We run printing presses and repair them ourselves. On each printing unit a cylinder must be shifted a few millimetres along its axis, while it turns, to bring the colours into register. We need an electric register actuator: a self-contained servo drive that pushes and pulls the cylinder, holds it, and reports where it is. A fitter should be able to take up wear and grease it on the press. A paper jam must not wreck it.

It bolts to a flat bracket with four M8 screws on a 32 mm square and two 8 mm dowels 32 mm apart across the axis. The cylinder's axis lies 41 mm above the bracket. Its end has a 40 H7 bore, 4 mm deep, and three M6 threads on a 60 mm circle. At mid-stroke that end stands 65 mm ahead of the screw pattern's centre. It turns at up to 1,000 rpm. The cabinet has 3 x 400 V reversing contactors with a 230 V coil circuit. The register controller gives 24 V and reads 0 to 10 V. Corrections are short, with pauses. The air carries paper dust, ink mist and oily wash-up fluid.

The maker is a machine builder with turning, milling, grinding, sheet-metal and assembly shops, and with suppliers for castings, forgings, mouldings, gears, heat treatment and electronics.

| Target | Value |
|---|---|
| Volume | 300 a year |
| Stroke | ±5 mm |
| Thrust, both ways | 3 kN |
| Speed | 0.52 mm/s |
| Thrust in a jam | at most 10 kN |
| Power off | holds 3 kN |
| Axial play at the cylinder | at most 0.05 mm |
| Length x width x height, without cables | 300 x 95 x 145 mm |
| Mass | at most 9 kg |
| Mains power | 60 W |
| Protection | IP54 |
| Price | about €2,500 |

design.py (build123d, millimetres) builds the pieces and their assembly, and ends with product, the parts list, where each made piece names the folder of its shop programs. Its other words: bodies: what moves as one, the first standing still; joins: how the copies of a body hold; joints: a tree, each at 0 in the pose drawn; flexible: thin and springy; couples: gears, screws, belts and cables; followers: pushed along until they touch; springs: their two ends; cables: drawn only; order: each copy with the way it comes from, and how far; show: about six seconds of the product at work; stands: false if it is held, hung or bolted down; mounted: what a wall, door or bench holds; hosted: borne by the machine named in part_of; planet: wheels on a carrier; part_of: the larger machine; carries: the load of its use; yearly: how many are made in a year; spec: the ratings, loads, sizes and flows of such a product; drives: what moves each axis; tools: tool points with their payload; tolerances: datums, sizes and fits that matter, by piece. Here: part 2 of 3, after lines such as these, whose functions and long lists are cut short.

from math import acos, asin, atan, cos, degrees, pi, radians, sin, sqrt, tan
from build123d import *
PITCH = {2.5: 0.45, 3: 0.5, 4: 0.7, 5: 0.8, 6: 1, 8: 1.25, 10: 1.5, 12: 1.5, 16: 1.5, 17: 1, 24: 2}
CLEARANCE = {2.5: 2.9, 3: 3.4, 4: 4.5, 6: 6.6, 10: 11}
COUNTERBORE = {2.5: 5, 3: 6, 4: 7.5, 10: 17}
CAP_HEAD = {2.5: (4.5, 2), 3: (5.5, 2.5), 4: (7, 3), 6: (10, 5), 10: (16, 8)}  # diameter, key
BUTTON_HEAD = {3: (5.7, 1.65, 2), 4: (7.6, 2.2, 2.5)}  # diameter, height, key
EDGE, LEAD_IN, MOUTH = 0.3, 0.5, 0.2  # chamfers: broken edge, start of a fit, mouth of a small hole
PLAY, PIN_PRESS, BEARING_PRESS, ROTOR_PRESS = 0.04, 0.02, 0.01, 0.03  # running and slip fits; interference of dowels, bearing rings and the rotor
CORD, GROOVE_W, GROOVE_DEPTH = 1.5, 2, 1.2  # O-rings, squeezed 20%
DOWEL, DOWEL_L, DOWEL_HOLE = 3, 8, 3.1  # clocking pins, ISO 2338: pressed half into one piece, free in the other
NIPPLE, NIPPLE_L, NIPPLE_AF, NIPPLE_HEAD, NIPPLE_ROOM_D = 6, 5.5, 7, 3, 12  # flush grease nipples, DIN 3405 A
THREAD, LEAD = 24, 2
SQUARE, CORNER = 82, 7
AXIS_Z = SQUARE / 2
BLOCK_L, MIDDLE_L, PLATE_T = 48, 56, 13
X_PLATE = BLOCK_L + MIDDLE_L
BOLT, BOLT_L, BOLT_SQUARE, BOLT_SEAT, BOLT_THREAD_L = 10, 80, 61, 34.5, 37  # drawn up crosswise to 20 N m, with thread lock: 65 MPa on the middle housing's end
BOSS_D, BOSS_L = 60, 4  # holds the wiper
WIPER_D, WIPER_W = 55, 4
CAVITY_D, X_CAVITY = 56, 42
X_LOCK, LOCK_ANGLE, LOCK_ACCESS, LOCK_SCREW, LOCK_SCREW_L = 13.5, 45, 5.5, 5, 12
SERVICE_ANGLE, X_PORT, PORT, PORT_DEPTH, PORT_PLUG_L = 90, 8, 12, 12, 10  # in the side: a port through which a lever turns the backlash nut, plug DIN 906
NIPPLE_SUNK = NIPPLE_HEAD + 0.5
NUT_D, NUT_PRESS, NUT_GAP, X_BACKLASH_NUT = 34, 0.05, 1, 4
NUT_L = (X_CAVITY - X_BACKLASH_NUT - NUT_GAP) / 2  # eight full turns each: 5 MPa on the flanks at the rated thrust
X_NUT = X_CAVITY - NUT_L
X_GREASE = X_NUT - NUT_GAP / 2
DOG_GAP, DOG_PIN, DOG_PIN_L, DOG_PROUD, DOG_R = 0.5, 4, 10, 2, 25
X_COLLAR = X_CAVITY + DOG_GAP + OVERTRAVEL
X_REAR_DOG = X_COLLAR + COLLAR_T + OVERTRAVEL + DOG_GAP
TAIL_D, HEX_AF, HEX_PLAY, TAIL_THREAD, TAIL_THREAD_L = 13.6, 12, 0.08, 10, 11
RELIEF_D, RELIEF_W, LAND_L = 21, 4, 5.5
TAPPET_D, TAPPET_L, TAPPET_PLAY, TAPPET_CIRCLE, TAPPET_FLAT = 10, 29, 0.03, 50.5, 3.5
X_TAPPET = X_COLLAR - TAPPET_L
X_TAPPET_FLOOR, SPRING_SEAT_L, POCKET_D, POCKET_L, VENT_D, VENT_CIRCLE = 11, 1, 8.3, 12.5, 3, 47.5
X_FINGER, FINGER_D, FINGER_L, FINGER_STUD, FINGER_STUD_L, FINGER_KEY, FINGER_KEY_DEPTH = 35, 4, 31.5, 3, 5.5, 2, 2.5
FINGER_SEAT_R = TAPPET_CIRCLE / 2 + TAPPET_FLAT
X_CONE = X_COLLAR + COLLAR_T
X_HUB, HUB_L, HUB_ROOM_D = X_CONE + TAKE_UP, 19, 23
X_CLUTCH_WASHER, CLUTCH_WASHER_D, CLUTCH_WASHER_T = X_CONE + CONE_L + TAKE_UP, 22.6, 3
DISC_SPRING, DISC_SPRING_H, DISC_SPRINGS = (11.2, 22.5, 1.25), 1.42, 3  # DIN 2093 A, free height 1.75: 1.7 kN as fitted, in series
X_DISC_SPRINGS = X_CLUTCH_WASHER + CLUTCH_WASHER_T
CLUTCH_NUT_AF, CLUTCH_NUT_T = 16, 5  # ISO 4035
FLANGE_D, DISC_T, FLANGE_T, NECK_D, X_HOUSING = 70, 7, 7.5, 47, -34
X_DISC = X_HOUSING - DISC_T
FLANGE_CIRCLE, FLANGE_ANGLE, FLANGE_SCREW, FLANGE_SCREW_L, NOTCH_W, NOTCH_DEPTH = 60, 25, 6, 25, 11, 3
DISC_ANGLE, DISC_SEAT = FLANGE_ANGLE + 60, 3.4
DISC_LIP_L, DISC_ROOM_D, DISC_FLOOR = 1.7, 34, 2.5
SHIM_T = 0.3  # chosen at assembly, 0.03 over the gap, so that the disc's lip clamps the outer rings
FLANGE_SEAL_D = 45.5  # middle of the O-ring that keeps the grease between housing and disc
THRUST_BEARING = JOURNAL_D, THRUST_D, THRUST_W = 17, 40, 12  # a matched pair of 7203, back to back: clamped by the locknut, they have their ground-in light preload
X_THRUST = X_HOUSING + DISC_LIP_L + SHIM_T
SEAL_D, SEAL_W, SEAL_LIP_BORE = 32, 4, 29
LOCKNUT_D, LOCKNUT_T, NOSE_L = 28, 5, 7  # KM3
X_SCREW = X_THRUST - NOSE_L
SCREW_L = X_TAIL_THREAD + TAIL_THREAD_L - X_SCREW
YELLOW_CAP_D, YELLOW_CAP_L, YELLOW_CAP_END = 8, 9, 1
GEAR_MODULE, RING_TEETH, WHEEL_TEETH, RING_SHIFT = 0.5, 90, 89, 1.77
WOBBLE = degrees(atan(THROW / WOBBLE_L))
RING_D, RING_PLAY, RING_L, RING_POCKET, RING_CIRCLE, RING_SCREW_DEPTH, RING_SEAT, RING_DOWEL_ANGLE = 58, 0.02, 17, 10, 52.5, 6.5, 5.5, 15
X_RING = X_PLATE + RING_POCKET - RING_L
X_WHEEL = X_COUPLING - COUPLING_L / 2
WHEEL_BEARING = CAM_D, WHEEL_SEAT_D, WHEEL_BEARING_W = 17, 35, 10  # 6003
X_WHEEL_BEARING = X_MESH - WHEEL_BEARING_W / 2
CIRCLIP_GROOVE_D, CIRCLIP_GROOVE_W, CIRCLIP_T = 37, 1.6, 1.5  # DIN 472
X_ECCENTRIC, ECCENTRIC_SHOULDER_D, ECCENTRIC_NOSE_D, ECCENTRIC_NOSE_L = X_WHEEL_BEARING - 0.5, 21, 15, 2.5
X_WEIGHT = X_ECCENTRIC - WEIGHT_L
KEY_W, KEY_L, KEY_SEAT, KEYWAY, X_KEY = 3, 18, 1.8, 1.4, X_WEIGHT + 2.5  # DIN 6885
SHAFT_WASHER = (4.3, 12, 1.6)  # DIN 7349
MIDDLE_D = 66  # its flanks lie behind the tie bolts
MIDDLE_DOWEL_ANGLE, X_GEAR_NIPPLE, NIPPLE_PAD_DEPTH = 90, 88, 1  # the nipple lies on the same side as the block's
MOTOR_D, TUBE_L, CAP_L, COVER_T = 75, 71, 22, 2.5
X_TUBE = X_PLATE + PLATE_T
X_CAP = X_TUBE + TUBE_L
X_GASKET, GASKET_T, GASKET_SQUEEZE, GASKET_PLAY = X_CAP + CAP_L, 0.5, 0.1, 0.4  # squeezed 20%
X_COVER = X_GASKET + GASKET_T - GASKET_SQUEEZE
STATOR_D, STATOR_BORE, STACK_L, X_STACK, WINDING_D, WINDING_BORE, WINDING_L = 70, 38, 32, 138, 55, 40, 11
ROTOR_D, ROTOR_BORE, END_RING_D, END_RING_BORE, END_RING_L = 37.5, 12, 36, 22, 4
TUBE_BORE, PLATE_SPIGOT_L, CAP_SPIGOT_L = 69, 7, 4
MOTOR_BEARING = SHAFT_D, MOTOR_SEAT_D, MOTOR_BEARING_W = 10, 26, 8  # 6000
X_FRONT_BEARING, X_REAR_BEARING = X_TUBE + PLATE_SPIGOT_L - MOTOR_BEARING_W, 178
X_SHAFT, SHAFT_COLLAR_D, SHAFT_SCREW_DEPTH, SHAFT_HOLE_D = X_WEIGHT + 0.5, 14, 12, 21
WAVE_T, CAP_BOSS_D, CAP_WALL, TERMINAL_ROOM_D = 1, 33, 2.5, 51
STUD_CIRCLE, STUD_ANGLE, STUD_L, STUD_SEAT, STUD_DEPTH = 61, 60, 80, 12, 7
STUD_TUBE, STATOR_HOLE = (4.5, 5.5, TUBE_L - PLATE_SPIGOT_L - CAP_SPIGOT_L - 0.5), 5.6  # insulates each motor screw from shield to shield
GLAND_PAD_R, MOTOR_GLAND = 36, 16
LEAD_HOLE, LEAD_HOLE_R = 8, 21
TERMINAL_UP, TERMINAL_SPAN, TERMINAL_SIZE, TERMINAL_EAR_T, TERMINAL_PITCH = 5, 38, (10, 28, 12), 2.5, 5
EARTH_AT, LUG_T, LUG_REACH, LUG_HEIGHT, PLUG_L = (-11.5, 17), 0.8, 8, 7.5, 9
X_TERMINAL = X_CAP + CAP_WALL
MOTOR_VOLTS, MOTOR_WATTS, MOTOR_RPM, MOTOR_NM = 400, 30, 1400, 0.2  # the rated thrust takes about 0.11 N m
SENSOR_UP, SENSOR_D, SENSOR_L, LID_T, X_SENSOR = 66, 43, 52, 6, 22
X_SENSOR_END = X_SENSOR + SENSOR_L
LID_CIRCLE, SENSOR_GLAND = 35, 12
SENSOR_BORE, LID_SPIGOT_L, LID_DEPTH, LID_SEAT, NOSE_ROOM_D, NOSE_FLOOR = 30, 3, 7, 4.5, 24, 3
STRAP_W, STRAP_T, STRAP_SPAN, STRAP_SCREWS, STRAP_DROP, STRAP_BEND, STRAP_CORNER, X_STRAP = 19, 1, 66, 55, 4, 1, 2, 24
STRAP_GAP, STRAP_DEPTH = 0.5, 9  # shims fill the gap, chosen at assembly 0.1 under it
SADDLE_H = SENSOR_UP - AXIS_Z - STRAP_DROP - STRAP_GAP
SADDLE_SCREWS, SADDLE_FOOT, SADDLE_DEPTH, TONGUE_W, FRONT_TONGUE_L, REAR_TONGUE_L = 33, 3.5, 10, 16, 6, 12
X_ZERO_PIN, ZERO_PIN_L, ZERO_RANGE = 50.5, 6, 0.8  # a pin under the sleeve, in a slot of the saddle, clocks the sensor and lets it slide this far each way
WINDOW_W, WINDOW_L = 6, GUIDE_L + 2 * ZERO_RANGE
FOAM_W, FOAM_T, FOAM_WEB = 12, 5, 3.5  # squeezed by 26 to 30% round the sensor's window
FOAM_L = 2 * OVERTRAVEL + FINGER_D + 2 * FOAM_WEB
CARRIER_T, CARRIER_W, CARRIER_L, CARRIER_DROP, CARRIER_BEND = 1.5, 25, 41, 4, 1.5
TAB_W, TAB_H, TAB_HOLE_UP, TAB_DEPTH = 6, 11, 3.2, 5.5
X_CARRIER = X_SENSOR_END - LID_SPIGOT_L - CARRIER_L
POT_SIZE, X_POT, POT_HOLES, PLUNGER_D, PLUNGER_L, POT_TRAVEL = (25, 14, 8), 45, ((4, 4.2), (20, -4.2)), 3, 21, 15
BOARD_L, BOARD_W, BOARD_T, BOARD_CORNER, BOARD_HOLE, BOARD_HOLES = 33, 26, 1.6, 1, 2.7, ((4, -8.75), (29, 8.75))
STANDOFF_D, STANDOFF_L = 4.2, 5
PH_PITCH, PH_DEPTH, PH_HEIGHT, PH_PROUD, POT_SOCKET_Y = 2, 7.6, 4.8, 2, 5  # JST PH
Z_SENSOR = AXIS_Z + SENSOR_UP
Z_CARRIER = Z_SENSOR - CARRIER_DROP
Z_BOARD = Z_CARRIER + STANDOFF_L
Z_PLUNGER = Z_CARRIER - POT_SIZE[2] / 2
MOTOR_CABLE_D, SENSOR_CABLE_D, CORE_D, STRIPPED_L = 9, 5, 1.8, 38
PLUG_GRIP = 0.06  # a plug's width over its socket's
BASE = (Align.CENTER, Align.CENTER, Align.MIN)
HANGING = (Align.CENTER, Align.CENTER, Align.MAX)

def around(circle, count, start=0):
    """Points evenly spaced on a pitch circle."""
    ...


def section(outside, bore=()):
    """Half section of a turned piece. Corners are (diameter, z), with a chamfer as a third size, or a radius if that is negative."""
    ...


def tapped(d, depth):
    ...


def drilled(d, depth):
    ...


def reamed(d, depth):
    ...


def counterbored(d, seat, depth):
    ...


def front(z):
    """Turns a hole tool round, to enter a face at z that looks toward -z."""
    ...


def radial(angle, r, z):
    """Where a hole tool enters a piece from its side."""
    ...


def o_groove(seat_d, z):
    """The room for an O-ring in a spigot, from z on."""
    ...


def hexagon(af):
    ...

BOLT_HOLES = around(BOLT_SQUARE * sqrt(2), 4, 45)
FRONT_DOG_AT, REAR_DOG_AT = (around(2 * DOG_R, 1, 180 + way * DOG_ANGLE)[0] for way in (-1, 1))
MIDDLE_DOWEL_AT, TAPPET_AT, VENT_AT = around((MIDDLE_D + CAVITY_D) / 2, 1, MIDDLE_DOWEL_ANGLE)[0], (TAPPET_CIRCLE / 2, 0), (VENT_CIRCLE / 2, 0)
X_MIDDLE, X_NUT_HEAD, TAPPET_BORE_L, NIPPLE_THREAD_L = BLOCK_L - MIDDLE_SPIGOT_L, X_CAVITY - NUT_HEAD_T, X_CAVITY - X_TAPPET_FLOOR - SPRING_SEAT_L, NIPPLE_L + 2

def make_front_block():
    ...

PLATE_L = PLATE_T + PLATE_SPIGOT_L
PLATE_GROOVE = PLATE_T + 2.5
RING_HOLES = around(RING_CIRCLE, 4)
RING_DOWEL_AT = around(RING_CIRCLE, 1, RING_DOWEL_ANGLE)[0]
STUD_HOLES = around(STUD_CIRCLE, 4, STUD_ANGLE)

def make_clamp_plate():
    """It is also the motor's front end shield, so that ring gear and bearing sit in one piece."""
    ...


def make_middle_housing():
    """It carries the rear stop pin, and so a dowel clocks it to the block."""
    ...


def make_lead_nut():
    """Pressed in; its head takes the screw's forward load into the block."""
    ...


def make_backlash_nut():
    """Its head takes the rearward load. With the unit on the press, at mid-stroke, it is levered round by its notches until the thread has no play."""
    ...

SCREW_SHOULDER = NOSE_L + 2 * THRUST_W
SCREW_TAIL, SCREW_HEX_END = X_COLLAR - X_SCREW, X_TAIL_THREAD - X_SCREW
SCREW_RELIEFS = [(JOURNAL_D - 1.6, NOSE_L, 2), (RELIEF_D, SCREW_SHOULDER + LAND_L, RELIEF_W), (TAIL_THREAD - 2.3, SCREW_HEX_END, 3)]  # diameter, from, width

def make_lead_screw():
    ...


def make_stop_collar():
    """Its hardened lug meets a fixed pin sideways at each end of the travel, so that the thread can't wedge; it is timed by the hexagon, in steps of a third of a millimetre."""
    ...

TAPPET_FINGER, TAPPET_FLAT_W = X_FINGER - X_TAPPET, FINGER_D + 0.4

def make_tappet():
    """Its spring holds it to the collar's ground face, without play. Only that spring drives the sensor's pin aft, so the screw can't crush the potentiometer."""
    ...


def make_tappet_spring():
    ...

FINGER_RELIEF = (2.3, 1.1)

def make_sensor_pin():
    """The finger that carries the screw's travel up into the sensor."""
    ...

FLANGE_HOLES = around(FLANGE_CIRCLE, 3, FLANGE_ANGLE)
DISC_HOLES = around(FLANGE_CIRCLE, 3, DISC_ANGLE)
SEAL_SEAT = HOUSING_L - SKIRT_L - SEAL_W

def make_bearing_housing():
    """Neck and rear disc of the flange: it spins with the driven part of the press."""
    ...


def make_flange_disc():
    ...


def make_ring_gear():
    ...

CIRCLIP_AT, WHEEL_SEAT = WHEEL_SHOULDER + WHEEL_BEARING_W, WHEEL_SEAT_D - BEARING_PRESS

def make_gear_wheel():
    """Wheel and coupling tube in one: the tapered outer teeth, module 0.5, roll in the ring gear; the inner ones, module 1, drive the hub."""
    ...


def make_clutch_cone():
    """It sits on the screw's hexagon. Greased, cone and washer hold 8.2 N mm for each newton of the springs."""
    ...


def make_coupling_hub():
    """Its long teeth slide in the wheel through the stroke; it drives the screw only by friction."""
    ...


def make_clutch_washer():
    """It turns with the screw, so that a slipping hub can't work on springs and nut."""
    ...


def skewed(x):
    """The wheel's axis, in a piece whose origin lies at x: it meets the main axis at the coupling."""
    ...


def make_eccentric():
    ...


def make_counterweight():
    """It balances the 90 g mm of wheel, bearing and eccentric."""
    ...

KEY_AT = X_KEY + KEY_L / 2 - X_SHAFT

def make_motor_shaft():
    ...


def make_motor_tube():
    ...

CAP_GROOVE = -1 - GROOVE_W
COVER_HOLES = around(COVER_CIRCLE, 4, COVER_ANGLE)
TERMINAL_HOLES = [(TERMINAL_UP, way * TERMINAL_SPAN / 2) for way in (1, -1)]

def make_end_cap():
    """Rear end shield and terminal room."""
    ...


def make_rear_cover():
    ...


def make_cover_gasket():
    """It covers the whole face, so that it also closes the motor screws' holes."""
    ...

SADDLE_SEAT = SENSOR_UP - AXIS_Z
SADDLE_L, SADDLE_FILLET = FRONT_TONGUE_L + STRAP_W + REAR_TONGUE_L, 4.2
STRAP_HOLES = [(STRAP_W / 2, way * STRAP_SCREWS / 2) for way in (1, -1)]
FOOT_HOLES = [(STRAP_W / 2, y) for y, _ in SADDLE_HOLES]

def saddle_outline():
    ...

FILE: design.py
def make_saddle():
    with BuildPart() as saddle:
        extrude(saddle_outline(), SADDLE_H)
        with BuildSketch(Plane.YZ.offset(-FRONT_TONGUE_L)):
            with Locations((0, SADDLE_SEAT)):
                Circle(SENSOR_D / 2)
        extrude(amount=SADDLE_L, mode=Mode.SUBTRACT)
        with BuildSketch():
            with Locations((X_FINGER - X_STRAP, 0)):
                SlotOverall(FOAM_L, FOAM_W)
            with Locations((X_ZERO_PIN - X_STRAP, 0)):
                SlotCenterToCenter(2 * ZERO_RANGE, DOWEL_HOLE)
        extrude(amount=SADDLE_H, mode=Mode.SUBTRACT)
        with Locations([(x, y, SADDLE_H) for x, y in FOOT_HOLES]):
            Cylinder(COUNTERBORE[4] / 2, SADDLE_H - SADDLE_FOOT, align=HANGING, mode=Mode.SUBTRACT)
            Cylinder(CLEARANCE[4] / 2, SADDLE_H, align=HANGING, mode=Mode.SUBTRACT)
        with Locations([(x, y, SADDLE_H) for x, y in STRAP_HOLES]):
            add(tapped(3, STRAP_DEPTH), mode=Mode.SUBTRACT)
    return saddle.part


def make_window_seal():
    """It lies in the saddle, and closes the pin's way between block and sensor."""
    with BuildPart() as seal:
        with BuildSketch():
            SlotOverall(FOAM_L, FOAM_W)
            SlotOverall(FOAM_L - 2 * FOAM_WEB, FOAM_W - 2 * FOAM_WEB, mode=Mode.SUBTRACT)
        extrude(amount=FOAM_T)
    return seal.part


def make_sensor_strap():
    """It grips the sensor as its ears are drawn down onto their shims; slackened, it lets the sensor slide to set its zero."""
    r, ear = (SENSOR_D + STRAP_T) / 2, STRAP_T / 2 - STRAP_DROP
    with BuildPart() as strap:
        with BuildSketch(Plane.YZ):
            with BuildLine():
                for way in (1, -1):
                    FilletPolyline((way * r, 0), (way * r, ear), (way * STRAP_SPAN / 2, ear), radius=STRAP_BEND + STRAP_T / 2)
                ThreePointArc((r, 0), (0, r), (-r, 0))
            trace(line_width=STRAP_T)
        extrude(amount=STRAP_W)
        fillet(strap.edges().filter_by(Axis.Z).filter_by(lambda e: abs(e.center().Y) > STRAP_SPAN / 2 - 0.1), STRAP_CORNER)
        with Locations(STRAP_HOLES):
            Cylinder(CLEARANCE[3] / 2, STRAP_DROP, align=HANGING, mode=Mode.SUBTRACT)
    return strap.part


NOSE_HOLES, LID_HOLES = around(LID_CIRCLE, 3), around(LID_CIRCLE, 3, 60)
SLEEVE_OUTSIDE = [(SENSOR_D, 0, MOUTH), (SENSOR_D, SENSOR_L, MOUTH)]
SLEEVE_INSIDE = [(SENSOR_BORE, 0, LEAD_IN), (SENSOR_BORE, SENSOR_L, LEAD_IN)]


def make_sensor_sleeve():
    with BuildPart() as sleeve:
        revolve(section(SLEEVE_OUTSIDE, SLEEVE_INSIDE), Axis.Z)
        with Locations(NOSE_HOLES), Locations(front(0)):
            add(tapped(2.5, LID_DEPTH), mode=Mode.SUBTRACT)
        with Locations([(x, y, SENSOR_L) for x, y in LID_HOLES]):
            add(tapped(2.5, LID_DEPTH), mode=Mode.SUBTRACT)
        with BuildSketch(Plane.YZ):
            with Locations((0, X_FINGER - X_SENSOR)):
                SlotOverall(WINDOW_L, WINDOW_W, rotation=90)
        extrude(amount=-SENSOR_D / 2, mode=Mode.SUBTRACT)
        with Locations(radial(180, SENSOR_D / 2, X_ZERO_PIN - X_SENSOR)):
            add(reamed(DOWEL - PIN_PRESS, ZERO_PIN_L / 2), mode=Mode.SUBTRACT)
    return sleeve.part


LID_OUTSIDE = [(SENSOR_BORE - PLAY, -LID_SPIGOT_L, EDGE), (SENSOR_BORE - PLAY, 0), (SENSOR_D, 0, MOUTH), (SENSOR_D, LID_T, LEAD_IN)]
NOSE_INSIDE = [(NOSE_ROOM_D, -LID_SPIGOT_L, EDGE), (NOSE_ROOM_D, LID_T - NOSE_FLOOR), (0, LID_T - NOSE_FLOOR), (0, LID_T)]
TAB_HOLES = [(TAB_HOLE_UP, way * (CARRIER_W - TAB_W) / 2) for way in (1, -1)]


def make_sensor_nose():
    with BuildPart() as nose:
        revolve(section(LID_OUTSIDE, NOSE_INSIDE), Axis.Z)
        revolve(o_groove(SENSOR_BORE, -GROOVE_W), Axis.Z, mode=Mode.SUBTRACT)
        with Locations([(x, y, LID_T) for x, y in NOSE_HOLES]):
            add(counterbored(2.5, LID_SEAT, LID_T), mode=Mode.SUBTRACT)
    return nose.part


def make_sensor_cover():
    with BuildPart() as cover:
        revolve(section(LID_OUTSIDE, [(SENSOR_GLAND, -LID_SPIGOT_L, MOUTH), (SENSOR_GLAND, LID_T, MOUTH)]), Axis.Z)  # M12 x 1.5 for the cable gland
        revolve(o_groove(SENSOR_BORE, -GROOVE_W), Axis.Z, mode=Mode.SUBTRACT)
        with Locations([(x, y, LID_T) for x, y in LID_HOLES]):
            add(drilled(CLEARANCE[2.5], LID_T), mode=Mode.SUBTRACT)
        with Locations(TAB_HOLES), Locations(front(-LID_SPIGOT_L)):
            add(tapped(2.5, TAB_DEPTH), mode=Mode.SUBTRACT)
    return cover.part


CARRIER_POT_HOLES = [(X_POT - X_CARRIER + x, y) for x, y in POT_HOLES]
CARRIER_NOTCH = CARRIER_BEND + CARRIER_T  # it ends where the tabs' bend begins


def make_sensor_carrier():
    """A shelf on the sensor's cover, with the potentiometer under it and the board on top."""
    half = CARRIER_T / 2
    with BuildPart() as carrier:
        with BuildSketch(Plane.XZ):
            with BuildLine():
                FilletPolyline((0, half), (CARRIER_L - half, half), (CARRIER_L - half, TAB_H), radius=CARRIER_BEND + half)
            trace(line_width=CARRIER_T)
        extrude(amount=CARRIER_W / 2, both=True)
        with Locations((CARRIER_L, 0, 0)):
            Box(2 * CARRIER_NOTCH, CARRIER_W - 2 * TAB_W, TAB_H, align=BASE, mode=Mode.SUBTRACT)
        fillet(carrier.edges().filter_by(Axis.X).group_by(Axis.Z)[-1] + carrier.edges().filter_by(Axis.Z).group_by(Axis.X)[0], STRAP_CORNER)
        for d, places in ((STANDOFF_D, BOARD_HOLES), (CLEARANCE[2.5], CARRIER_POT_HOLES)):
            with Locations(places):
                Cylinder(d / 2, CARRIER_T, align=BASE, mode=Mode.SUBTRACT)
        with Locations([Location((CARRIER_L, y, CARRIER_DROP + up), (0, 90, 0)) for up, y in TAB_HOLES]):
            Cylinder(CLEARANCE[2.5] / 2, CARRIER_T, align=HANGING, mode=Mode.SUBTRACT)
    return carrier.part


def make_sensor_board():
    with BuildPart() as board:
        with BuildSketch():
            RectangleRounded(BOARD_L, BOARD_W, BOARD_CORNER, align=(Align.MIN, Align.CENTER))
            with Locations(BOARD_HOLES):
                Circle(BOARD_HOLE / 2, mode=Mode.SUBTRACT)
        extrude(amount=BOARD_T)
    return board.part


# ---- Bought parts

def turned(outside, bore=()):
    with BuildPart() as part:
        revolve(section(outside, bore), Axis.Z)
    return part.part


def make_washer(bore, d, t):
    return turned([(d, 0), (d, t)], [(bore, 0), (bore, t)])


def make_pin(d, length):
    return turned([(d, 0, d / 10), (d, length, d / 10)])


def socket_screw(outside, key, depth):
    with BuildPart() as screw:
        revolve(section(outside), Axis.Z)
        with BuildSketch(Plane.XY.offset(outside[-1][1])):
            RegularPolygon(key / 2, 6, major_radius=False)
        extrude(amount=-depth, mode=Mode.SUBTRACT)
    return screw.part


def make_cap_screw(d, length, shank=()):
    head, key = CAP_HEAD[d]
    return socket_screw([(d, -length, min(0.12 * d, 0.6)), *shank, (d, 0), (head, 0), (head, d, d / 10)], key, 0.55 * d)


def make_tie_bolt():
    # The turns of its thread that lie open between block and plate are drawn as rings
    pitch, run_out = PITCH[BOLT], BOLT_THREAD_L - BOLT_L
    turns = [run_out - k * pitch for k in range(int((run_out + X_PLATE - BOLT_SEAT) / pitch), 0, -1)]
    return make_cap_screw(BOLT, BOLT_L, [corner for z in turns for corner in ((BOLT, z), (BOLT - pitch, z + 0.4 * pitch), (BOLT, z + 0.8 * pitch))])


def make_button_screw(d, length):
    head, height, key = BUTTON_HEAD[d]
    dome = [(head * cos(radians(a)), height * (0.15 + 0.85 * sin(radians(a)) / sin(radians(60)))) for a in (0, 20, 40, 60)]
    return socket_screw([(d, -length, min(0.12 * d, 0.6)), (d, 0), (head, 0), *dome], key, 0.6 * height)


def make_set_screw():
    return socket_screw([(LOCK_SCREW, -LOCK_SCREW_L, 0.6), (LOCK_SCREW, 0)], 2.5, 3)


def make_port_plug():
    return socket_screw([(PORT, -PORT_PLUG_L, 0.8), (PORT, 0)], 6, 5)


def hexagon_part(outside, bore, af):
    """A turned piece with spanner flats above z = 0."""
    with BuildPart() as part:
        revolve(section(outside, bore), Axis.Z)
        with BuildSketch():
            Circle(af)
            add(hexagon(af), mode=Mode.SUBTRACT)
        extrude(amount=outside[-1][1], mode=Mode.SUBTRACT)
    return part.part


def make_nipple():
    corner = NIPPLE_AF * 1.13
    return hexagon_part([(NIPPLE, -NIPPLE_L, LEAD_IN), (NIPPLE, 0), (corner, 0), (corner, NIPPLE_HEAD, LEAD_IN)], [(0, -NIPPLE_L), (0, 0.5), (2, 1), (5.5, NIPPLE_HEAD)], NIPPLE_AF)


def make_clutch_nut():
    corner = CLUTCH_NUT_AF / cos(radians(30))
    return hexagon_part([(CLUTCH_NUT_AF, 0), (corner, 1), (corner, CLUTCH_NUT_T - 1), (CLUTCH_NUT_AF, CLUTCH_NUT_T)], [(TAIL_THREAD, 0), (TAIL_THREAD, CLUTCH_NUT_T)], CLUTCH_NUT_AF)


def make_disc_spring():
    """At its fitted height, with its rim on z = 0."""
    bore, d, t = DISC_SPRING
    return turned([(d, 0), (d, t)], [(bore, DISC_SPRING_H - t), (bore, DISC_SPRING_H)])


# Ball bearings are two plain rings, without their balls and seals
def make_inner_ring(bore, d, width):
    outside = bore + 0.32 * (d - bore)
    return turned([(outside, 0), (outside, width)], [(bore, 0, EDGE), (bore, width, EDGE)])


def make_outer_ring(bore, d, width):
    inside = bore + 0.32 * (d - bore) + 0.5
    return turned([(d, 0, EDGE), (d, width, EDGE)], [(inside, 0), (inside, width)])


def make_thrust_outer_ring():
    """Its broad face, the back, is at z = 0."""
    inside = JOURNAL_D + 0.32 * (THRUST_D - JOURNAL_D) + 0.5
    return turned([(THRUST_D, 0, EDGE), (THRUST_D, THRUST_W, EDGE)], [(inside, 0), (inside, THRUST_W / 2), (DISC_ROOM_D, THRUST_W)])


def make_o_ring(seat_d):
    with BuildPart() as ring:
        Torus((seat_d - CORD) / 2, CORD / 2)
    return ring.part


def make_lip_seal(bore, d, width):
    """Its lip, at z = 0, is drawn 0.2 into the shaft."""
    return turned([(d, 0, EDGE), (d, width, EDGE)], [(bore - 0.4, 0), (bore - 0.4, 0.8), (bore + 2, 2), (bore + 2, width)])


def make_grommet():
    wall = CAP_WALL + CAP_SPIGOT_L
    return turned([(LEAD_HOLE + 0.9, -1), (LEAD_HOLE + 0.9, 0), (LEAD_HOLE, 0), (LEAD_HOLE, wall), (LEAD_HOLE + 0.9, wall), (LEAD_HOLE + 0.9, wall + 1)], [(6.5, -1), (6.5, wall + 1)])


def make_locknut():
    with BuildPart() as nut:
        revolve(section([(LOCKNUT_D, 0, EDGE), (LOCKNUT_D, LOCKNUT_T - 1), (LOCKNUT_D - 4, LOCKNUT_T)], [(JOURNAL_D, 0), (JOURNAL_D, LOCKNUT_T)]), Axis.Z)
        with PolarLocations(LOCKNUT_D / 2, 4):
            Box(4, 4, LOCKNUT_T, align=BASE, mode=Mode.SUBTRACT)
    return nut.part


def make_circlip():
    with BuildPart() as clip:
        with BuildSketch():
            Circle(CIRCLIP_GROOVE_D / 2)
            with Locations((0.8, 0)):
                Circle(CIRCLIP_GROOVE_D / 2 - 2.6, mode=Mode.SUBTRACT)
            with PolarLocations(15, 2, -22, 44, endpoint=True):
                Circle(2.7)
                Circle(1.25, mode=Mode.SUBTRACT)
            Rectangle(CIRCLIP_GROOVE_D, 7, align=(Align.MIN, Align.CENTER), mode=Mode.SUBTRACT)
        extrude(amount=CIRCLIP_T)
    return clip.part


def make_key():
    with BuildPart() as key:
        with BuildSketch():
            SlotOverall(KEY_L, KEY_W)
        extrude(amount=KEY_W)
    return key.part


def make_yellow_cap():
    return turned([(YELLOW_CAP_D, 0, -1.2), (YELLOW_CAP_D, YELLOW_CAP_L)], [(0, 0), (0, YELLOW_CAP_END), (FLANGE_SCREW - 0.2, YELLOW_CAP_END), (FLANGE_SCREW - 0.2, YELLOW_CAP_L)])


def make_stator():
    with BuildPart() as stator:
        revolve(section([(STATOR_D - PLAY, 0, EDGE), (STATOR_D - PLAY, STACK_L, EDGE)], [(STATOR_BORE, 0), (STATOR_BORE, STACK_L)]), Axis.Z)
        for face, end in ((0, -WINDING_L), (STACK_L, STACK_L + WINDING_L)):
            revolve(section([(WINDING_D, face), (WINDING_D, end, -2.5)], [(WINDING_BORE, face), (WINDING_BORE, end, -2.5)]), Axis.Z)
        with Locations(STUD_HOLES):
            Cylinder(STATOR_HOLE / 2, STACK_L, align=BASE, mode=Mode.SUBTRACT)
    return stator.part


def make_rotor():
    with BuildPart() as rotor:
        revolve(section([(ROTOR_D, 0), (ROTOR_D, STACK_L)], [(ROTOR_BORE, 0, EDGE), (ROTOR_BORE, STACK_L, EDGE)]), Axis.Z)
        for face, end in ((0, -END_RING_L), (STACK_L, STACK_L + END_RING_L)):
            revolve(section([(END_RING_D, face), (END_RING_D, end, -1)], [(END_RING_BORE, face), (END_RING_BORE, end, -1)]), Axis.Z)
    return rotor.part


MOTOR_GLAND_SIZE = (MOTOR_GLAND, 8, 19, 22, MOTOR_CABLE_D)
SENSOR_GLAND_SIZE = (SENSOR_GLAND, 6, 13.5, 12.5, SENSOR_CABLE_D)


def make_gland(thread, thread_l, af, height, cable):
    """Hexagon, neck and domed nut."""
    corner, collar, nut, dome = af * 1.13, 0.26 * height, 0.38 * height, 0.76 * height
    with BuildPart() as gland:
        revolve(section([(thread, -thread_l, LEAD_IN), (thread, 0), (af - 0.4, 0), (corner, 0.4), (corner, collar - 0.4), (af - 0.4, collar), (thread, collar), (thread, nut),
                         (af - 0.4, nut), (corner, nut + 0.4), (corner, dome - 0.6), (af - 0.4, dome), (af - 0.4, height, -0.2 * height)], [(cable + 0.2, -thread_l), (cable + 0.2, height, EDGE)]), Axis.Z)
        with BuildSketch():
            Circle(af)
            RegularPolygon(af / 2, 6, major_radius=False, mode=Mode.SUBTRACT)
        extrude(amount=height, mode=Mode.SUBTRACT)
    return gland.part


def make_terminal_block():
    """Five screw terminals on its +x side, and a keyed socket on its -x side."""
    up, wide, high = TERMINAL_SIZE
    with BuildPart() as block:
        Box(up, wide, high, align=BASE)
        with BuildSketch():
            SlotCenterToCenter(TERMINAL_SPAN, 7, rotation=90)
            with GridLocations(0, TERMINAL_SPAN, 1, 2):
                Circle(CLEARANCE[3] / 2, mode=Mode.SUBTRACT)
        extrude(amount=TERMINAL_EAR_T)
        with Locations((2, 0, high)), GridLocations(0, TERMINAL_PITCH, 1, 5):
            Cylinder(1.7, 2, align=HANGING, mode=Mode.SUBTRACT)
        with Locations((-up / 2, 0, 0)):
            add(plug_nose(4, wide - 4, 6, 7.5), mode=Mode.SUBTRACT)
    return block.part


def plug_nose(length, wide, high, middle):
    """What a plug puts into its socket, with a rib that lets it in one way only."""
    with BuildPart() as nose:
        with BuildSketch(Plane.YZ):
            with Locations((0, middle)):
                Rectangle(wide, high)
            with Locations((0, middle + high / 2)):
                Rectangle(1.5, 0.8)
        extrude(amount=length)
    return nose.part


def make_stator_plug():
    with BuildPart() as plug:
        with Locations((0, 0, 7.5)):
            Box(PLUG_L, TERMINAL_SIZE[1] - 3, 8, align=(Align.MAX, Align.CENTER, Align.CENTER))
        add(plug_nose(4, TERMINAL_SIZE[1] - 4 + PLUG_GRIP, 6, 7.5))
    return plug.part


def make_earth_lug():
    with BuildPart() as lug:
        with BuildSketch():
            Circle(4)
            Rectangle(LUG_REACH, 3.4, align=(Align.MIN, Align.CENTER))
            Circle(2.15, mode=Mode.SUBTRACT)
        extrude(amount=LUG_T)
        with Locations((LUG_REACH, 0)):
            Cylinder(1.8, LUG_HEIGHT, align=BASE)
    return lug.part


def make_potentiometer():
    """It hangs from z = 0, with its front face at x = 0."""
    length, wide, high = POT_SIZE
    with BuildPart() as pot:
        Box(length, wide, high, align=(Align.MIN, Align.CENTER, Align.MAX))
        with Locations(POT_HOLES):
            Cylinder(1.25, high, align=HANGING, mode=Mode.SUBTRACT)
        with Locations(Location((0, 0, -high / 2), (0, 90, 0))):
            Cylinder((PLUNGER_D + PLAY) / 2, PLUNGER_L, align=BASE, mode=Mode.SUBTRACT)
    return pot.part


def make_board_socket(ways):
    """Side entry, with its mouth at x = 0, looking toward -x."""
    with BuildPart() as socket:
        Box(PH_DEPTH, ways * PH_PITCH + 1.9, PH_HEIGHT, align=(Align.MIN, Align.CENTER, Align.MIN))
        add(plug_nose(4.8, ways * PH_PITCH + 0.6, 3, PH_HEIGHT / 2), mode=Mode.SUBTRACT)
    return socket.part


def make_board_plug(ways):
    with BuildPart() as plug:
        with Locations((0, 0, PH_HEIGHT / 2)):
            Box(PH_PROUD, ways * PH_PITCH + 1.8, 4.5, align=(Align.MAX, Align.CENTER, Align.CENTER))
        add(plug_nose(4.8, ways * PH_PITCH + 0.6 + PLUG_GRIP, 3, PH_HEIGHT / 2))
    return plug.part


# ---- Places

def at(x, hole=(0, 0), up=0):
    """On the main axis at x (or the sensor's, up above it), moved to one of a piece's holes."""
    return Plane(origin=(x, 0, AXIS_Z + up), x_dir=(0, 0, 1), z_dir=(1, 0, 0)).location * Pos(*hole)


def facing(x, hole=(0, 0), up=0):
    """The same, with z toward the front."""
    return at(x, hole, up) * Rot(180, 0, 0)


def wobbling(x):
    return at(x) * skewed(x)


X_MOTOR_GLAND, Z_MOTOR_GLAND = X_CAP + CAP_L / 2, AXIS_Z + GLAND_PAD_R
X_SENSOR_GLAND = X_SENSOR_END + LID_T
X_TAB = X_CARRIER + CARRIER_L - CARRIER_T
X_FLANGE_SCREW = X_DISC - YELLOW_CAP_L + YELLOW_CAP_END + FLANGE_SCREW_L
Z_EAR = Z_SENSOR - STRAP_DROP + STRAP_T
Z_TAPPET = AXIS_Z + TAPPET_CIRCLE / 2
Z_PLUGS = Z_BOARD + BOARD_T + PH_HEIGHT / 2
CABLE_SOCKET = Location((X_CARRIER + BOARD_L, 0, Z_BOARD + BOARD_T), (0, 0, 180))
POT_SOCKET = Location((X_CARRIER, POT_SOCKET_Y, Z_BOARD + BOARD_T))

if __name__ == "__main__":
    m25x6, m25x12, m3x10, m4x12 = make_cap_screw(2.5, 6), make_cap_screw(2.5, 12), make_cap_screw(3, 10), make_cap_screw(4, 12)
    m3_button, tie_bolt, motor_screw, flange_screw = make_button_screw(3, 8), make_tie_bolt(), make_cap_screw(4, STUD_L), make_cap_screw(FLANGE_SCREW, FLANGE_SCREW_L)
    dowel, dog_pin, yellow_cap, sensor_o_ring = make_pin(DOWEL, DOWEL_L), make_pin(DOG_PIN, DOG_PIN_L), make_yellow_cap(), make_o_ring(SENSOR_BORE)
    nipple, disc_spring, stud_tube = make_nipple(), make_disc_spring(), make_washer(*STUD_TUBE)
    thrust_inner, thrust_outer = make_inner_ring(*THRUST_BEARING), make_thrust_outer_ring()
    motor_inner, motor_outer = make_inner_ring(*MOTOR_BEARING), make_outer_ring(*MOTOR_BEARING)
    strap_washer, lid_washer, standoff = make_washer(3.2, 7, 0.5), make_washer(2.7, 5, 0.5), make_washer(2.5, STANDOFF_D, STANDOFF_L)
    assembly = Compound(children=[
        at(0) * make_front_block(),  # Front block-1
        at(BLOCK_L) * make_middle_housing(),  # Middle housing-1
        at(X_PLATE) * make_clamp_plate(),  # Clamp plate-1
        *[facing(BOLT_SEAT, hole) * tie_bolt for hole in BOLT_HOLES],  # Tie bolt
        at(-BOSS_L) * make_lip_seal(NECK_D, WIPER_D, WIPER_W),  # Wiper-1
        at(X_NUT) * make_lead_nut(),  # Lead nut-1
        at(X_BACKLASH_NUT) * make_backlash_nut(),  # Backlash nut-1
        at(0) * radial(LOCK_ANGLE, (NUT_D - PLAY) / 2 + LOCK_SCREW_L, X_LOCK) * make_set_screw(),  # Set screw, thread lock-1
        at(0) * radial(SERVICE_ANGLE, SQUARE / 2, X_PORT) * make_port_plug(),  # Port plug-1
        at(0) * radial(SERVICE_ANGLE, SQUARE / 2 - NIPPLE_SUNK, X_GREASE) * nipple,  # Grease nipple-1
        at(0) * radial(SERVICE_ANGLE, MIDDLE_D / 2 - NIPPLE_PAD_DEPTH, X_GEAR_NIPPLE) * nipple,  # Grease nipple-2
        at(X_CAVITY + DOG_PROUD - DOG_PIN_L, FRONT_DOG_AT) * dog_pin,  # Stop pin-1
        at(X_REAR_DOG - DOG_PROUD, REAR_DOG_AT) * dog_pin,  # Stop pin-2
        at(X_MIDDLE - DOWEL_L / 2, MIDDLE_DOWEL_AT) * dowel,  # Housing dowel-1
        at(X_SCREW) * make_lead_screw(),  # Lead screw-1
        at(X_COLLAR) * make_stop_collar(),  # Stop collar-1
        at(X_TAPPET, TAPPET_AT) * make_tappet(),  # Tappet-1
        at(X_TAPPET_FLOOR, TAPPET_AT) * make_tappet_spring(),  # Tappet spring-1
        Pos(X_FINGER, 0, AXIS_Z + FINGER_SEAT_R) * make_sensor_pin(),  # Sensor pin-1
        at(X_CONE) * make_clutch_cone(),  # Clutch cone-1
        at(X_HUB) * make_coupling_hub(),  # Coupling hub-1

        at(X_CLUTCH_WASHER) * make_clutch_washer(),  # Clutch washer-1
        *[(facing if k % 2 else at)(X_DISC_SPRINGS + (k + k % 2) * DISC_SPRING_H) * disc_spring for k in range(DISC_SPRINGS)],  # Disc spring
        at(X_DISC_SPRINGS + DISC_SPRINGS * DISC_SPRING_H) * make_clutch_nut(),  # Clutch nut, thread lock-1
        at(X_HOUSING) * make_bearing_housing(),  # Bearing housing-1
        at(X_HOUSING + SEAL_SEAT) * make_lip_seal(THREAD, SEAL_D, SEAL_W),  # Lip seal-1
        *[at(X_THRUST + k * THRUST_W) * thrust_inner for k in (0, 1)],  # Thrust bearing inner
        *[place(X_THRUST + THRUST_W) * thrust_outer for place in (facing, at)],  # Thrust bearing outer
        at(X_THRUST - LOCKNUT_T) * make_locknut(),  # Locknut, thread lock-1
        at(X_THRUST - SHIM_T) * make_washer(DISC_ROOM_D, THRUST_D - 0.2, SHIM_T),  # Shim-1
        at(X_HOUSING + GROOVE_DEPTH / 2) * make_o_ring(FLANGE_SEAL_D + CORD),  # Flange O-ring-1
        at(X_DISC) * make_flange_disc(),  # Flange disc-1
        *[facing(X_DISC + DISC_SEAT, hole) * m3x10 for hole in DISC_HOLES],  # Disc screw, thread lock
        *[at(X_FLANGE_SCREW, hole) * flange_screw for hole in FLANGE_HOLES],  # Flange screw
        *[at(X_DISC - YELLOW_CAP_L, hole) * yellow_cap for hole in FLANGE_HOLES],  # Thread cap
        at(X_RING) * make_ring_gear(),  # Ring gear-1
        at(X_RING + RING_L - DOWEL_L / 2, RING_DOWEL_AT) * dowel,  # Ring dowel-1
        *[at(X_PLATE + PLATE_L - RING_SEAT, hole) * m3x10 for hole in RING_HOLES],  # Ring screw, thread lock
        wobbling(X_WHEEL) * make_gear_wheel(),  # Gear wheel-1
        wobbling(X_WHEEL_BEARING) * make_inner_ring(*WHEEL_BEARING),  # Wheel bearing inner-1
        wobbling(X_WHEEL_BEARING) * make_outer_ring(*WHEEL_BEARING),  # Wheel bearing outer-1
        wobbling(X_WHEEL + CIRCLIP_AT) * make_circlip(),  # Circlip-1
        at(X_ECCENTRIC) * make_eccentric(),  # Eccentric-1
        at(X_WEIGHT) * make_counterweight(),  # Counterweight-1
        Pos(X_SHAFT + KEY_AT, 0, AXIS_Z + SHAFT_D / 2 - KEY_SEAT) * make_key(),  # Key-1
        facing(X_WEIGHT) * make_washer(*SHAFT_WASHER),  # Shaft washer-1
        facing(X_WEIGHT - SHAFT_WASHER[2]) * make_button_screw(4, 12),  # Shaft screw, thread lock-1
        at(X_SHAFT) * make_motor_shaft(),  # Motor shaft-1
        at(X_STACK) * make_rotor(),  # Rotor-1
        *[at(x) * motor_inner for x in (X_FRONT_BEARING, X_REAR_BEARING)],  # Motor bearing inner
        *[at(x) * motor_outer for x in (X_FRONT_BEARING, X_REAR_BEARING)],  # Motor bearing outer
        at(X_REAR_BEARING + MOTOR_BEARING_W) * make_washer(21, 25.6, WAVE_T),  # Wave washer-1
        at(X_TUBE) * make_motor_tube(),  # Motor tube-1
        at(X_STACK) * make_stator(),  # Stator-1
        at(X_PLATE + PLATE_GROOVE + GROOVE_W / 2) * make_o_ring(TUBE_BORE),  # Plate O-ring-1
        at(X_CAP) * make_end_cap(),  # End cap-1
        at(X_CAP + CAP_GROOVE + GROOVE_W / 2) * make_o_ring(STATOR_D),  # Cap O-ring-1
        *[at(X_GASKET - STUD_SEAT, hole) * motor_screw for hole in STUD_HOLES],  # Motor screw
        *[at(X_PLATE + PLATE_L, hole) * stud_tube for hole in STUD_HOLES],  # Insulating tube
        at(X_CAP - CAP_SPIGOT_L, (-LEAD_HOLE_R, 0)) * make_grommet(),  # Grommet-1
        at(X_TERMINAL, (TERMINAL_UP, 0)) * make_terminal_block(),  # Terminal block-1
        *[at(X_TERMINAL + TERMINAL_EAR_T, hole) * m3_button for hole in TERMINAL_HOLES],  # Terminal screw
        at(X_TERMINAL, (TERMINAL_UP - TERMINAL_SIZE[0] / 2, 0)) * make_stator_plug(),  # Stator plug-1
        at(X_TERMINAL, EARTH_AT) * make_earth_lug(),  # Earth lug-1
        at(X_TERMINAL + LUG_T, EARTH_AT) * make_washer(4.3, 8, 0.8),  # Earth washer-1
        at(X_TERMINAL + LUG_T + 0.8, EARTH_AT) * make_cap_screw(4, 8),  # Earth screw-1
        Location((X_MOTOR_GLAND, 0, Z_MOTOR_GLAND), (0, 0, -10)) * make_gland(*MOTOR_GLAND_SIZE),  # Motor gland-1
        at(X_COVER) * make_rear_cover(),  # Rear cover-1
        at(X_GASKET - GASKET_SQUEEZE / 2) * make_cover_gasket(),  # Cover gasket-1
        *[at(X_COVER + COVER_T, hole) * m3_button for hole in COVER_HOLES],  # Cover screw
        Pos(X_STRAP, 0, SQUARE) * make_saddle(),  # Saddle-1
        *[Pos(X_STRAP + x, y, SQUARE + SADDLE_FOOT) * m4x12 for x, y in FOOT_HOLES],  # Saddle screw
        Pos(X_FINGER, 0, SQUARE) * make_window_seal(),  # Window seal-1
        at(X_SENSOR, up=SENSOR_UP) * make_sensor_sleeve(),  # Sensor sleeve-1
        Pos(X_ZERO_PIN, 0, Z_SENSOR - (SENSOR_D + ZERO_PIN_L) / 2) * make_pin(DOWEL, ZERO_PIN_L),  # Zero pin-1
        facing(X_SENSOR, up=SENSOR_UP) * make_sensor_nose(),  # Sensor nose-1
        *[facing(X_SENSOR - LID_T + LID_SEAT, hole, SENSOR_UP) * m25x6 for hole in NOSE_HOLES],  # Nose screw
        at(X_SENSOR_END, up=SENSOR_UP) * make_sensor_cover(),  # Sensor cover-1
        *[at(X_SENSOR_GLAND, hole, SENSOR_UP) * lid_washer for hole in LID_HOLES],  # Sensor washer
        *[at(X_SENSOR_GLAND + 0.5, hole, SENSOR_UP) * m25x12 for hole in LID_HOLES],  # Sensor screw
        *[at(x, up=SENSOR_UP) * sensor_o_ring for x in (X_SENSOR + GROOVE_W / 2, X_SENSOR_END - GROOVE_W / 2)],  # Sensor O-ring
        at(X_SENSOR_GLAND, up=SENSOR_UP) * Rot(0, 0, 20) * make_gland(*SENSOR_GLAND_SIZE),  # Sensor gland-1
        Pos(X_CARRIER, 0, Z_CARRIER) * make_sensor_carrier(),  # Sensor carrier-1
        *[facing(X_TAB, hole, SENSOR_UP) * m25x6 for hole in TAB_HOLES],  # Carrier screw
        *[Pos(X_CARRIER + x, y, Z_CARRIER) * standoff for x, y in BOARD_HOLES],  # Standoff
        Pos(X_POT, 0, Z_CARRIER) * make_potentiometer(),  # Potentiometer-1
        Location((X_FINGER + FINGER_D / 2, 0, Z_PLUNGER), (0, 90, 0)) * make_pin(PLUNGER_D, PLUNGER_L),  # Plunger-1
        *[Pos(X_POT + x, y, Z_CARRIER + CARRIER_T) * make_cap_screw(2.5, 8) for x, y in POT_HOLES],  # Potentiometer screw
        Pos(X_CARRIER, 0, Z_BOARD) * make_sensor_board(),  # Sensor board-1
        *[Pos(X_CARRIER + x, y, Z_BOARD + BOARD_T) * m25x6 for x, y in BOARD_HOLES],  # Board screw
        CABLE_SOCKET * make_board_socket(4),  # Cable socket-1
        CABLE_SOCKET * make_board_plug(4),  # Cable plug-1
        POT_SOCKET * make_board_socket(3),  # Potentiometer socket-1
        POT_SOCKET * make_board_plug(3),  # Potentiometer plug-1
        *[Pos(X_STRAP + x, y, SQUARE + SADDLE_H) * make_washer(3, 6, STRAP_GAP) for x, y in STRAP_HOLES],  # Strap shim
        Pos(X_STRAP, 0, Z_SENSOR) * make_sensor_strap(),  # Sensor strap-1
        *[Pos(X_STRAP + x, y, Z_EAR) * strap_washer for x, y in STRAP_HOLES],  # Strap washer
        *[Pos(X_STRAP + x, y, Z_EAR + 0.5) * m3x10 for x, y in STRAP_HOLES],  # Strap screw
    ])


# ---- The product

FORE, AFT, UP, DOWN, SIDE = [-1, 0, 0], [1, 0, 0], [0, 0, 1], [0, 0, -1], [0, -1, 0]
WHEEL_AXIS = [cos(radians(WOBBLE)), 0, sin(radians(WOBBLE))]
RATIO = WHEEL_TEETH / (RING_TEETH - WHEEL_TEETH)
GENERAL = "ISO 2768-mK"
MOTOR = f"frameless induction motor 3 x {MOTOR_VOLTS} V {MOTOR_WATTS} W {MOTOR_RPM} rpm {MOTOR_NM} N m, {STATOR_D} x {STACK_L}, with thermal switch 250 V"
THRUST_PAIR = "angular contact ball bearing 7203 BEGAP, universally matched for light preload, 17 x 40 x 12"
MOTOR_BALLS, WHEEL_BALLS = "ball bearing 6000-2Z/C3, 10 x 26 x 8", "ball bearing 6003-2Z/C3, 17 x 35 x 10"  # C3 leaves them play once they are pressed
POT = f"linear potentiometer with spring-return plunger, 5 kOhm, {POT_TRAVEL} mm"


def made(name, material, finish, *threads):
    return {name: {"folder": name.lower().replace(" ", "_"), "material": material, "finish": finish, **({"threads": list(threads)} if threads else {})}}


def thread(male, d, start, end):
    point = lambda p: list(p) if isinstance(p, tuple) else [0, 0, p]
    return {"male": male, "d": d, "pitch": PITCH[d], "from": point(start), "to": point(end)}


def seat(d, z, size, position=None, centre=(0, 0)):
    return {"at": [*centre, z], "d": d, "size": size, "ra": 0.8, **({"position": position} if position else {})}


def level(r, z, place):
    return {"at": [0, -r, z], "place": place}


def copies(name, count):
    return [f"{name}-{k + 1}" for k in range(count)]


def put(names, way=None, travel=30):
    return {"put": [names] if isinstance(names, str) else names, **({"from": way, "travel": travel} if way else {})}


def group(name, *steps):
    return {"group": name, "steps": list(steps)}


def bearing(name, k=1):
    return [f"{name} bearing inner-{k}", f"{name} bearing outer-{k}"]


def cable(d, finish, *points):
    return {"d": d, "finish": finish, "through": [["frame", [round(v, 2) for v in place], [round(v, 3) for v in way]] for place, way in points]}


def coil(turns, loops, heights):
    """Points on a coil that runs anticlockwise from +x; its loops (centre x, centre y, radius along x, along y) and heights are evenly spaced over it."""
    def between(values, t):
        k = min(int(t * (len(values) - 1)), len(values) - 2)
        return values[k] + (values[k + 1] - values[k]) * (t * (len(values) - 1) - k)

    def place(angle):
        x, y, along_x, along_y, z = (between(values, angle / end) for values in (*zip(*loops), heights))
        return Vector(x + along_x * cos(radians(angle)), y + along_y * sin(radians(angle)), z)

    end = 360 * turns
    return [(tuple(place(a)), tuple((place(min(a + 1, end)) - place(max(a - 1, 0))).normalized())) for a in range(0, end + 1, 45)]


def core(finish, start, across, up, splay):
    """One core of the motor cable: from its terminal, through the sheath, to its loose end."""
    def beside(place, way):
        side = Vector(way).cross(Vector(UP)).normalized() if way != UP else Vector(AFT)
        return Vector(place) + side * across + side.cross(Vector(way)) * up, way

    run = [beside(*point) for point in MOTOR_CABLE]
    return cable(CORE_D, finish, *start, *run, (run[-1][0] + Vector(MOTOR_CABLE_WAY) * STRIPPED_L + (splay, 0, 0), (Vector(MOTOR_CABLE_WAY) + (splay / 20, 0, 0)).normalized()))


Z_GLAND_END, Z_TERMINAL_TOP = Z_MOTOR_GLAND - MOTOR_GLAND_SIZE[1] - 2, AXIS_Z + TERMINAL_UP + TERMINAL_SIZE[0] / 2
X_WIRES, Z_LEAD = X_TERMINAL + 7.5, AXIS_Z - LEAD_HOLE_R
EARTH_END = Vector(X_TERMINAL + LUG_HEIGHT, -EARTH_AT[1], AXIS_Z + EARTH_AT[0] + LUG_REACH)
MOTOR_CABLE_END, MOTOR_CABLE_WAY = (238, 174, 14), (-0.2, 0.98, 0)
GREY_COIL = coil(5, [(146, 144, 80, 82), (147, 143, 82, 84), (144, 144, 71, 72), (146, 143, 76, 79), (149, 145, 84, 93), (150, 144, 90, 97)], [21, *[13.5] * 4, *[4.5] * 5, 9])
BLACK_COIL = coil(12, [(113, 133, 66, 88), (117, 117, 44, 53)] * 2, [42, 33, 32, 31, 30, *[26] * 4, *[21] * 4])
MOTOR_CABLE = [((X_MOTOR_GLAND, 0, Z_GLAND_END), UP), ((X_MOTOR_GLAND, 0, Z_MOTOR_GLAND + MOTOR_GLAND_SIZE[3]), UP), ((196, 28, 127), (0, 1, 0)), ((208, 72, 82), (0.2, 0.6, -0.75)),
               *GREY_COIL, (MOTOR_CABLE_END, MOTOR_CABLE_WAY)]
*LIVE_CORES, EARTH_CORE = around(2 * CORE_D + 0.4, 6, 150)
PLUG_LOOP = (Z_PLUGS - Z_PLUNGER) / 2

product = {
    "name": "Register actuator: geared screw servo drive for a printing press",
    "yearly": 300,
    "part_of": "printing press",
    "stands": False,
    "mounted": ["Front block-1"],
    "pieces": {
        **made("Front block", "steel C45", "steel"),
        **made("Middle housing", "steel C45", "grey steel"),
        **made("Clamp plate", "steel C45", "steel"),
        **made("Lead nut", "phosphor bronze", "bronze", thread(False, THREAD, 0, NUT_L)),
        **made("Backlash nut", "phosphor bronze", "bronze", thread(False, THREAD, 0, NUT_L)),
        **made("Lead screw", "alloy steel 42CrMo4", "steel", thread(True, THREAD, SCREW_SHOULDER + LAND_L + RELIEF_W, SCREW_TAIL), thread(True, JOURNAL_D, 0, NOSE_L),
               thread(True, TAIL_THREAD, SCREW_HEX_END + SCREW_RELIEFS[2][2], SCREW_L)),
        **made("Stop collar", "alloy steel 42CrMo4", "steel"),
        **made("Tappet", "phosphor bronze", "bronze", thread(False, FINGER_STUD, (TAPPET_FLAT, 0, TAPPET_FINGER), (-TAPPET_D / 2, 0, TAPPET_FINGER))),
        **made("Tappet spring", "spring steel", "steel"),
        **made("Sensor pin", "stainless steel 420", "stainless steel", thread(True, FINGER_STUD, -FINGER_STUD_L, -FINGER_RELIEF[1])),
        **made("Clutch cone", "phosphor bronze", "bronze"),
        **made("Coupling hub", "alloy steel 42CrMo4", "steel"),
        **made("Clutch washer", "phosphor bronze", "bronze"),
        **made("Bearing housing", "steel C45", "steel"),
        **made("Flange disc", "steel C45", "steel"),
        **made("Ring gear", "alloy steel 42CrMo4", "steel"),
        **made("Gear wheel", "alloy steel 42CrMo4", "steel"),
        **made("Eccentric", "steel C45", "steel"),
        **made("Counterweight", "steel C45", "steel"),
        **made("Motor shaft", "alloy steel 42CrMo4", "steel"),
        **made("Motor tube", "stainless steel 304", "stainless steel"),
        **made("End cap", "stainless steel 303", "stainless steel"),
        **made("Rear cover", "stainless steel 303", "stainless steel"),
        **made("Cover gasket", "rubber NBR", "black rubber"),
        **made("Window seal", "foam", "black rubber"),
        **made("Saddle", "aluminium 6061-T6", "aluminium"),
        **made("Sensor strap", "stainless steel 304", "stainless steel"),
        **made("Sensor sleeve", "aluminium 6061-T6", "#5d6164 anodised aluminium"),
        **made("Sensor nose", "stainless steel 303", "stainless steel"),
        **made("Sensor cover", "stainless steel 303", "stainless steel"),
        **made("Sensor carrier", "aluminium 5052-H32", "aluminium"),
        **made("Sensor board", "FR4", "green"),
        "Stator": {"bought": MOTOR, "finish": "copper", "material": "steel", "grams": 760},
        "Rotor": {"bought": MOTOR, "finish": "steel", "material": "steel", "grams": 235},
        "Motor bearing inner": {"bought": MOTOR_BALLS, "finish": "steel", "material": "steel"},
        "Motor bearing outer": {"bought": MOTOR_BALLS, "finish": "steel", "material": "steel"},
        "Wheel bearing inner": {"bought": WHEEL_BALLS, "finish": "steel", "material": "steel"},
        "Wheel bearing outer": {"bought": WHEEL_BALLS, "finish": "steel", "material": "steel"},
        "Thrust bearing inner": {"bought": THRUST_PAIR, "finish": "steel", "material": "steel", "grams": 20},
        "Thrust bearing outer": {"bought": THRUST_PAIR, "finish": "steel", "material": "steel", "grams": 45},
        "Locknut, thread lock": {"bought": "shaft nut KM3, M17 x 1", "finish": "steel", "material": "steel", "grams": 13, "threads": [thread(False, JOURNAL_D, 0, LOCKNUT_T)]},
        "Shim": {"bought": "shim ring 34 x 39.8, from a set of 0.1 to 0.8", "finish": "steel", "material": "steel", "grams": 0.8},
        "Circlip": {"bought": "circlip DIN 472 35 x 1.5", "finish": "blackened steel", "material": "spring steel", "flexible": True, "grams": 3},
        # The wave washer is drawn flat, at its fitted height
        "Wave washer": {"bought": "wave spring washer 21 x 25.6, free height 2.2", "finish": "blackened steel", "material": "spring steel", "flexible": True, "grams": 0.5},
        "Key": {"bought": "parallel key DIN 6885 A 3 x 3 x 18", "finish": "steel", "material": "steel", "grams": 1.2},
        "Stop pin": {"bought": "hardened dowel pin ISO 8734 4 x 10", "finish": "steel", "material": "bearing steel 100Cr6", "grams": 1},
        **{name: {"bought": "ISO2338 3x8"} for name in ("Ring dowel", "Housing dowel")},
        "Zero pin": {"bought": "ISO2338 3x6", "finish": "stainless steel"},
        "Disc spring": {"bought": "disc spring DIN 2093 A 22.5 x 11.2 x 1.25, free height 1.75", "finish": "blackened steel", "material": "spring steel", "grams": 2.9},
        "Clutch nut, thread lock": {"bought": "ISO4035 M10"},
        "Port plug": {"bought": "screw plug DIN 906 M12 x 1.5", "finish": "blackened steel", "material": "steel", "grams": 7, "threads": [thread(True, PORT, 0, -PORT_PLUG_L)]},
        "Grease nipple": {"bought": "flush grease nipple DIN 3405 A M6", "finish": "zinc steel", "material": "steel", "grams": 2, "threads": [thread(True, NIPPLE, 0, -NIPPLE_L)]},
        "Insulating tube": {"bought": "glass-epoxy insulating tube 5.5 x 4.5, class F, cut to 59.5", "finish": "#b9b46a plastic", "material": "FR4", "grams": 0.9},
        "Wiper": {"bought": "wiper lip seal 47 x 55 x 4", "finish": "black rubber", "material": "rubber NBR", "grams": 5},
        "Lip seal": {"bought": "shaft lip seal 24 x 32 x 4", "finish": "black rubber", "material": "rubber NBR", "grams": 3},
        "Plate O-ring": {"bought": "ORING 66x1.5"},
        "Cap O-ring": {"bought": "ORING 67x1.5"},
        "Flange O-ring": {"bought": "ORING 44x1.5"},
        "Sensor O-ring": {"bought": "ORING 27x1.5"},
        "Grommet": {"bought": "cable grommet 6.5 x 8", "finish": "black rubber", "material": "rubber NBR", "grams": 0.3},
        "Tie bolt": {"bought": "ISO4762 M10x80", "finish": "blackened steel"},
        "Flange screw": {"bought": "ISO4762 M6x25", "finish": "blackened steel", "hosted": True},
        "Thread cap": {"bought": "thread protector cap for M6", "finish": "#e8e621 plastic", "material": "TPE", "grams": 0.4},
        "Saddle screw": {"bought": "ISO4762 M4x12", "finish": "blackened steel"},
        "Shaft screw, thread lock": {"bought": "ISO7380 M4x12", "finish": "blackened steel"},
        **{name: {"bought": "ISO4762 M3x10", "finish": "blackened steel"} for name in ("Disc screw, thread lock", "Ring screw, thread lock", "Strap screw")},
        **{name: {"bought": "ISO4762 M2.5x6", "finish": "stainless steel"} for name in ("Nose screw", "Carrier screw", "Board screw")},
        "Potentiometer screw": {"bought": "ISO4762 M2.5x8", "finish": "stainless steel"},
        **{name: {"bought": "ISO7380 M3x8", "finish": "stainless steel"} for name in ("Cover screw", "Terminal screw")},
        "Sensor screw": {"bought": "ISO4762 M2.5x12", "finish": "stainless steel"},
        "Motor screw": {"bought": "ISO4762 M4x80"},
        "Earth screw": {"bought": "ISO4762 M4x8"},
        "Set screw, thread lock": {"bought": "ISO4026 M5x12", "finish": "blackened steel"},
        "Strap shim": {"bought": "shim ring DIN 988 3 x 6, from a set of 0.1 to 1", "finish": "steel", "material": "steel", "grams": 0.1},
        "Strap washer": {"bought": "ISO7089 M3"},
        "Sensor washer": {"bought": "small washer ISO 7092 2.5", "finish": "stainless steel", "material": "stainless steel", "grams": 0.05},
        "Shaft washer": {"bought": "heavy washer DIN 7349 4.3", "finish": "zinc steel", "material": "steel", "grams": 1.2},
        "Earth washer": {"bought": "serrated lock washer DIN 6798 4.3", "finish": "zinc steel", "material": "steel", "grams": 0.2},
        "Standoff": {"bought": "STANDOFF M2.5x5"},
        "Motor gland": {"bought": "cable gland M16 x 1.5, nickel-plated brass", "finish": "nickel", "material": "brass", "grams": 28, "threads": [thread(True, MOTOR_GLAND, 0, -MOTOR_GLAND_SIZE[1])]},
        "Sensor gland": {"bought": "EMC cable gland M12 x 1.5, nickel-plated brass", "finish": "nickel", "material": "brass", "grams": 11, "threads": [thread(True, SENSOR_GLAND, 0, -SENSOR_GLAND_SIZE[1])]},
        "Terminal block": {"bought": "terminal block with socket, 5 ways, 400 V 6 A", "finish": "grey plastic", "material": "PA6-GF30 V0", "grams": 8},
        "Stator plug": {"bought": "keyed plug, 5 ways, 400 V 6 A", "finish": "grey plastic", "material": "PA6-GF30 V0", "grams": 3},
        "Earth lug": {"bought": "ring terminal M4, angled, 1 mm2", "finish": "tin", "material": "copper", "grams": 1},
        "Potentiometer": {"bought": POT, "finish": "black plastic", "material": "PBT-GF30", "grams": 6,
                          "threads": [thread(False, 2.5, (x, y, 0), (x, y, -POT_SIZE[2])) for x, y in POT_HOLES]},
        "Plunger": {"bought": POT, "finish": "stainless steel", "material": "stainless steel", "grams": 1},
        "Cable socket": {"bought": "socket JST S4B-PH-K", "finish": "white plastic", "material": "PA6", "grams": 0.3},
        "Cable plug": {"bought": "plug JST PHR-4", "finish": "white plastic", "material": "PA6", "grams": 0.2},
        "Potentiometer socket": {"bought": "socket JST S3B-PH-K", "finish": "white plastic", "material": "PA6", "grams": 0.3},
        "Potentiometer plug": {"bought": "plug JST PHR-3", "finish": "white plastic", "material": "PA6", "grams": 0.2},
    },
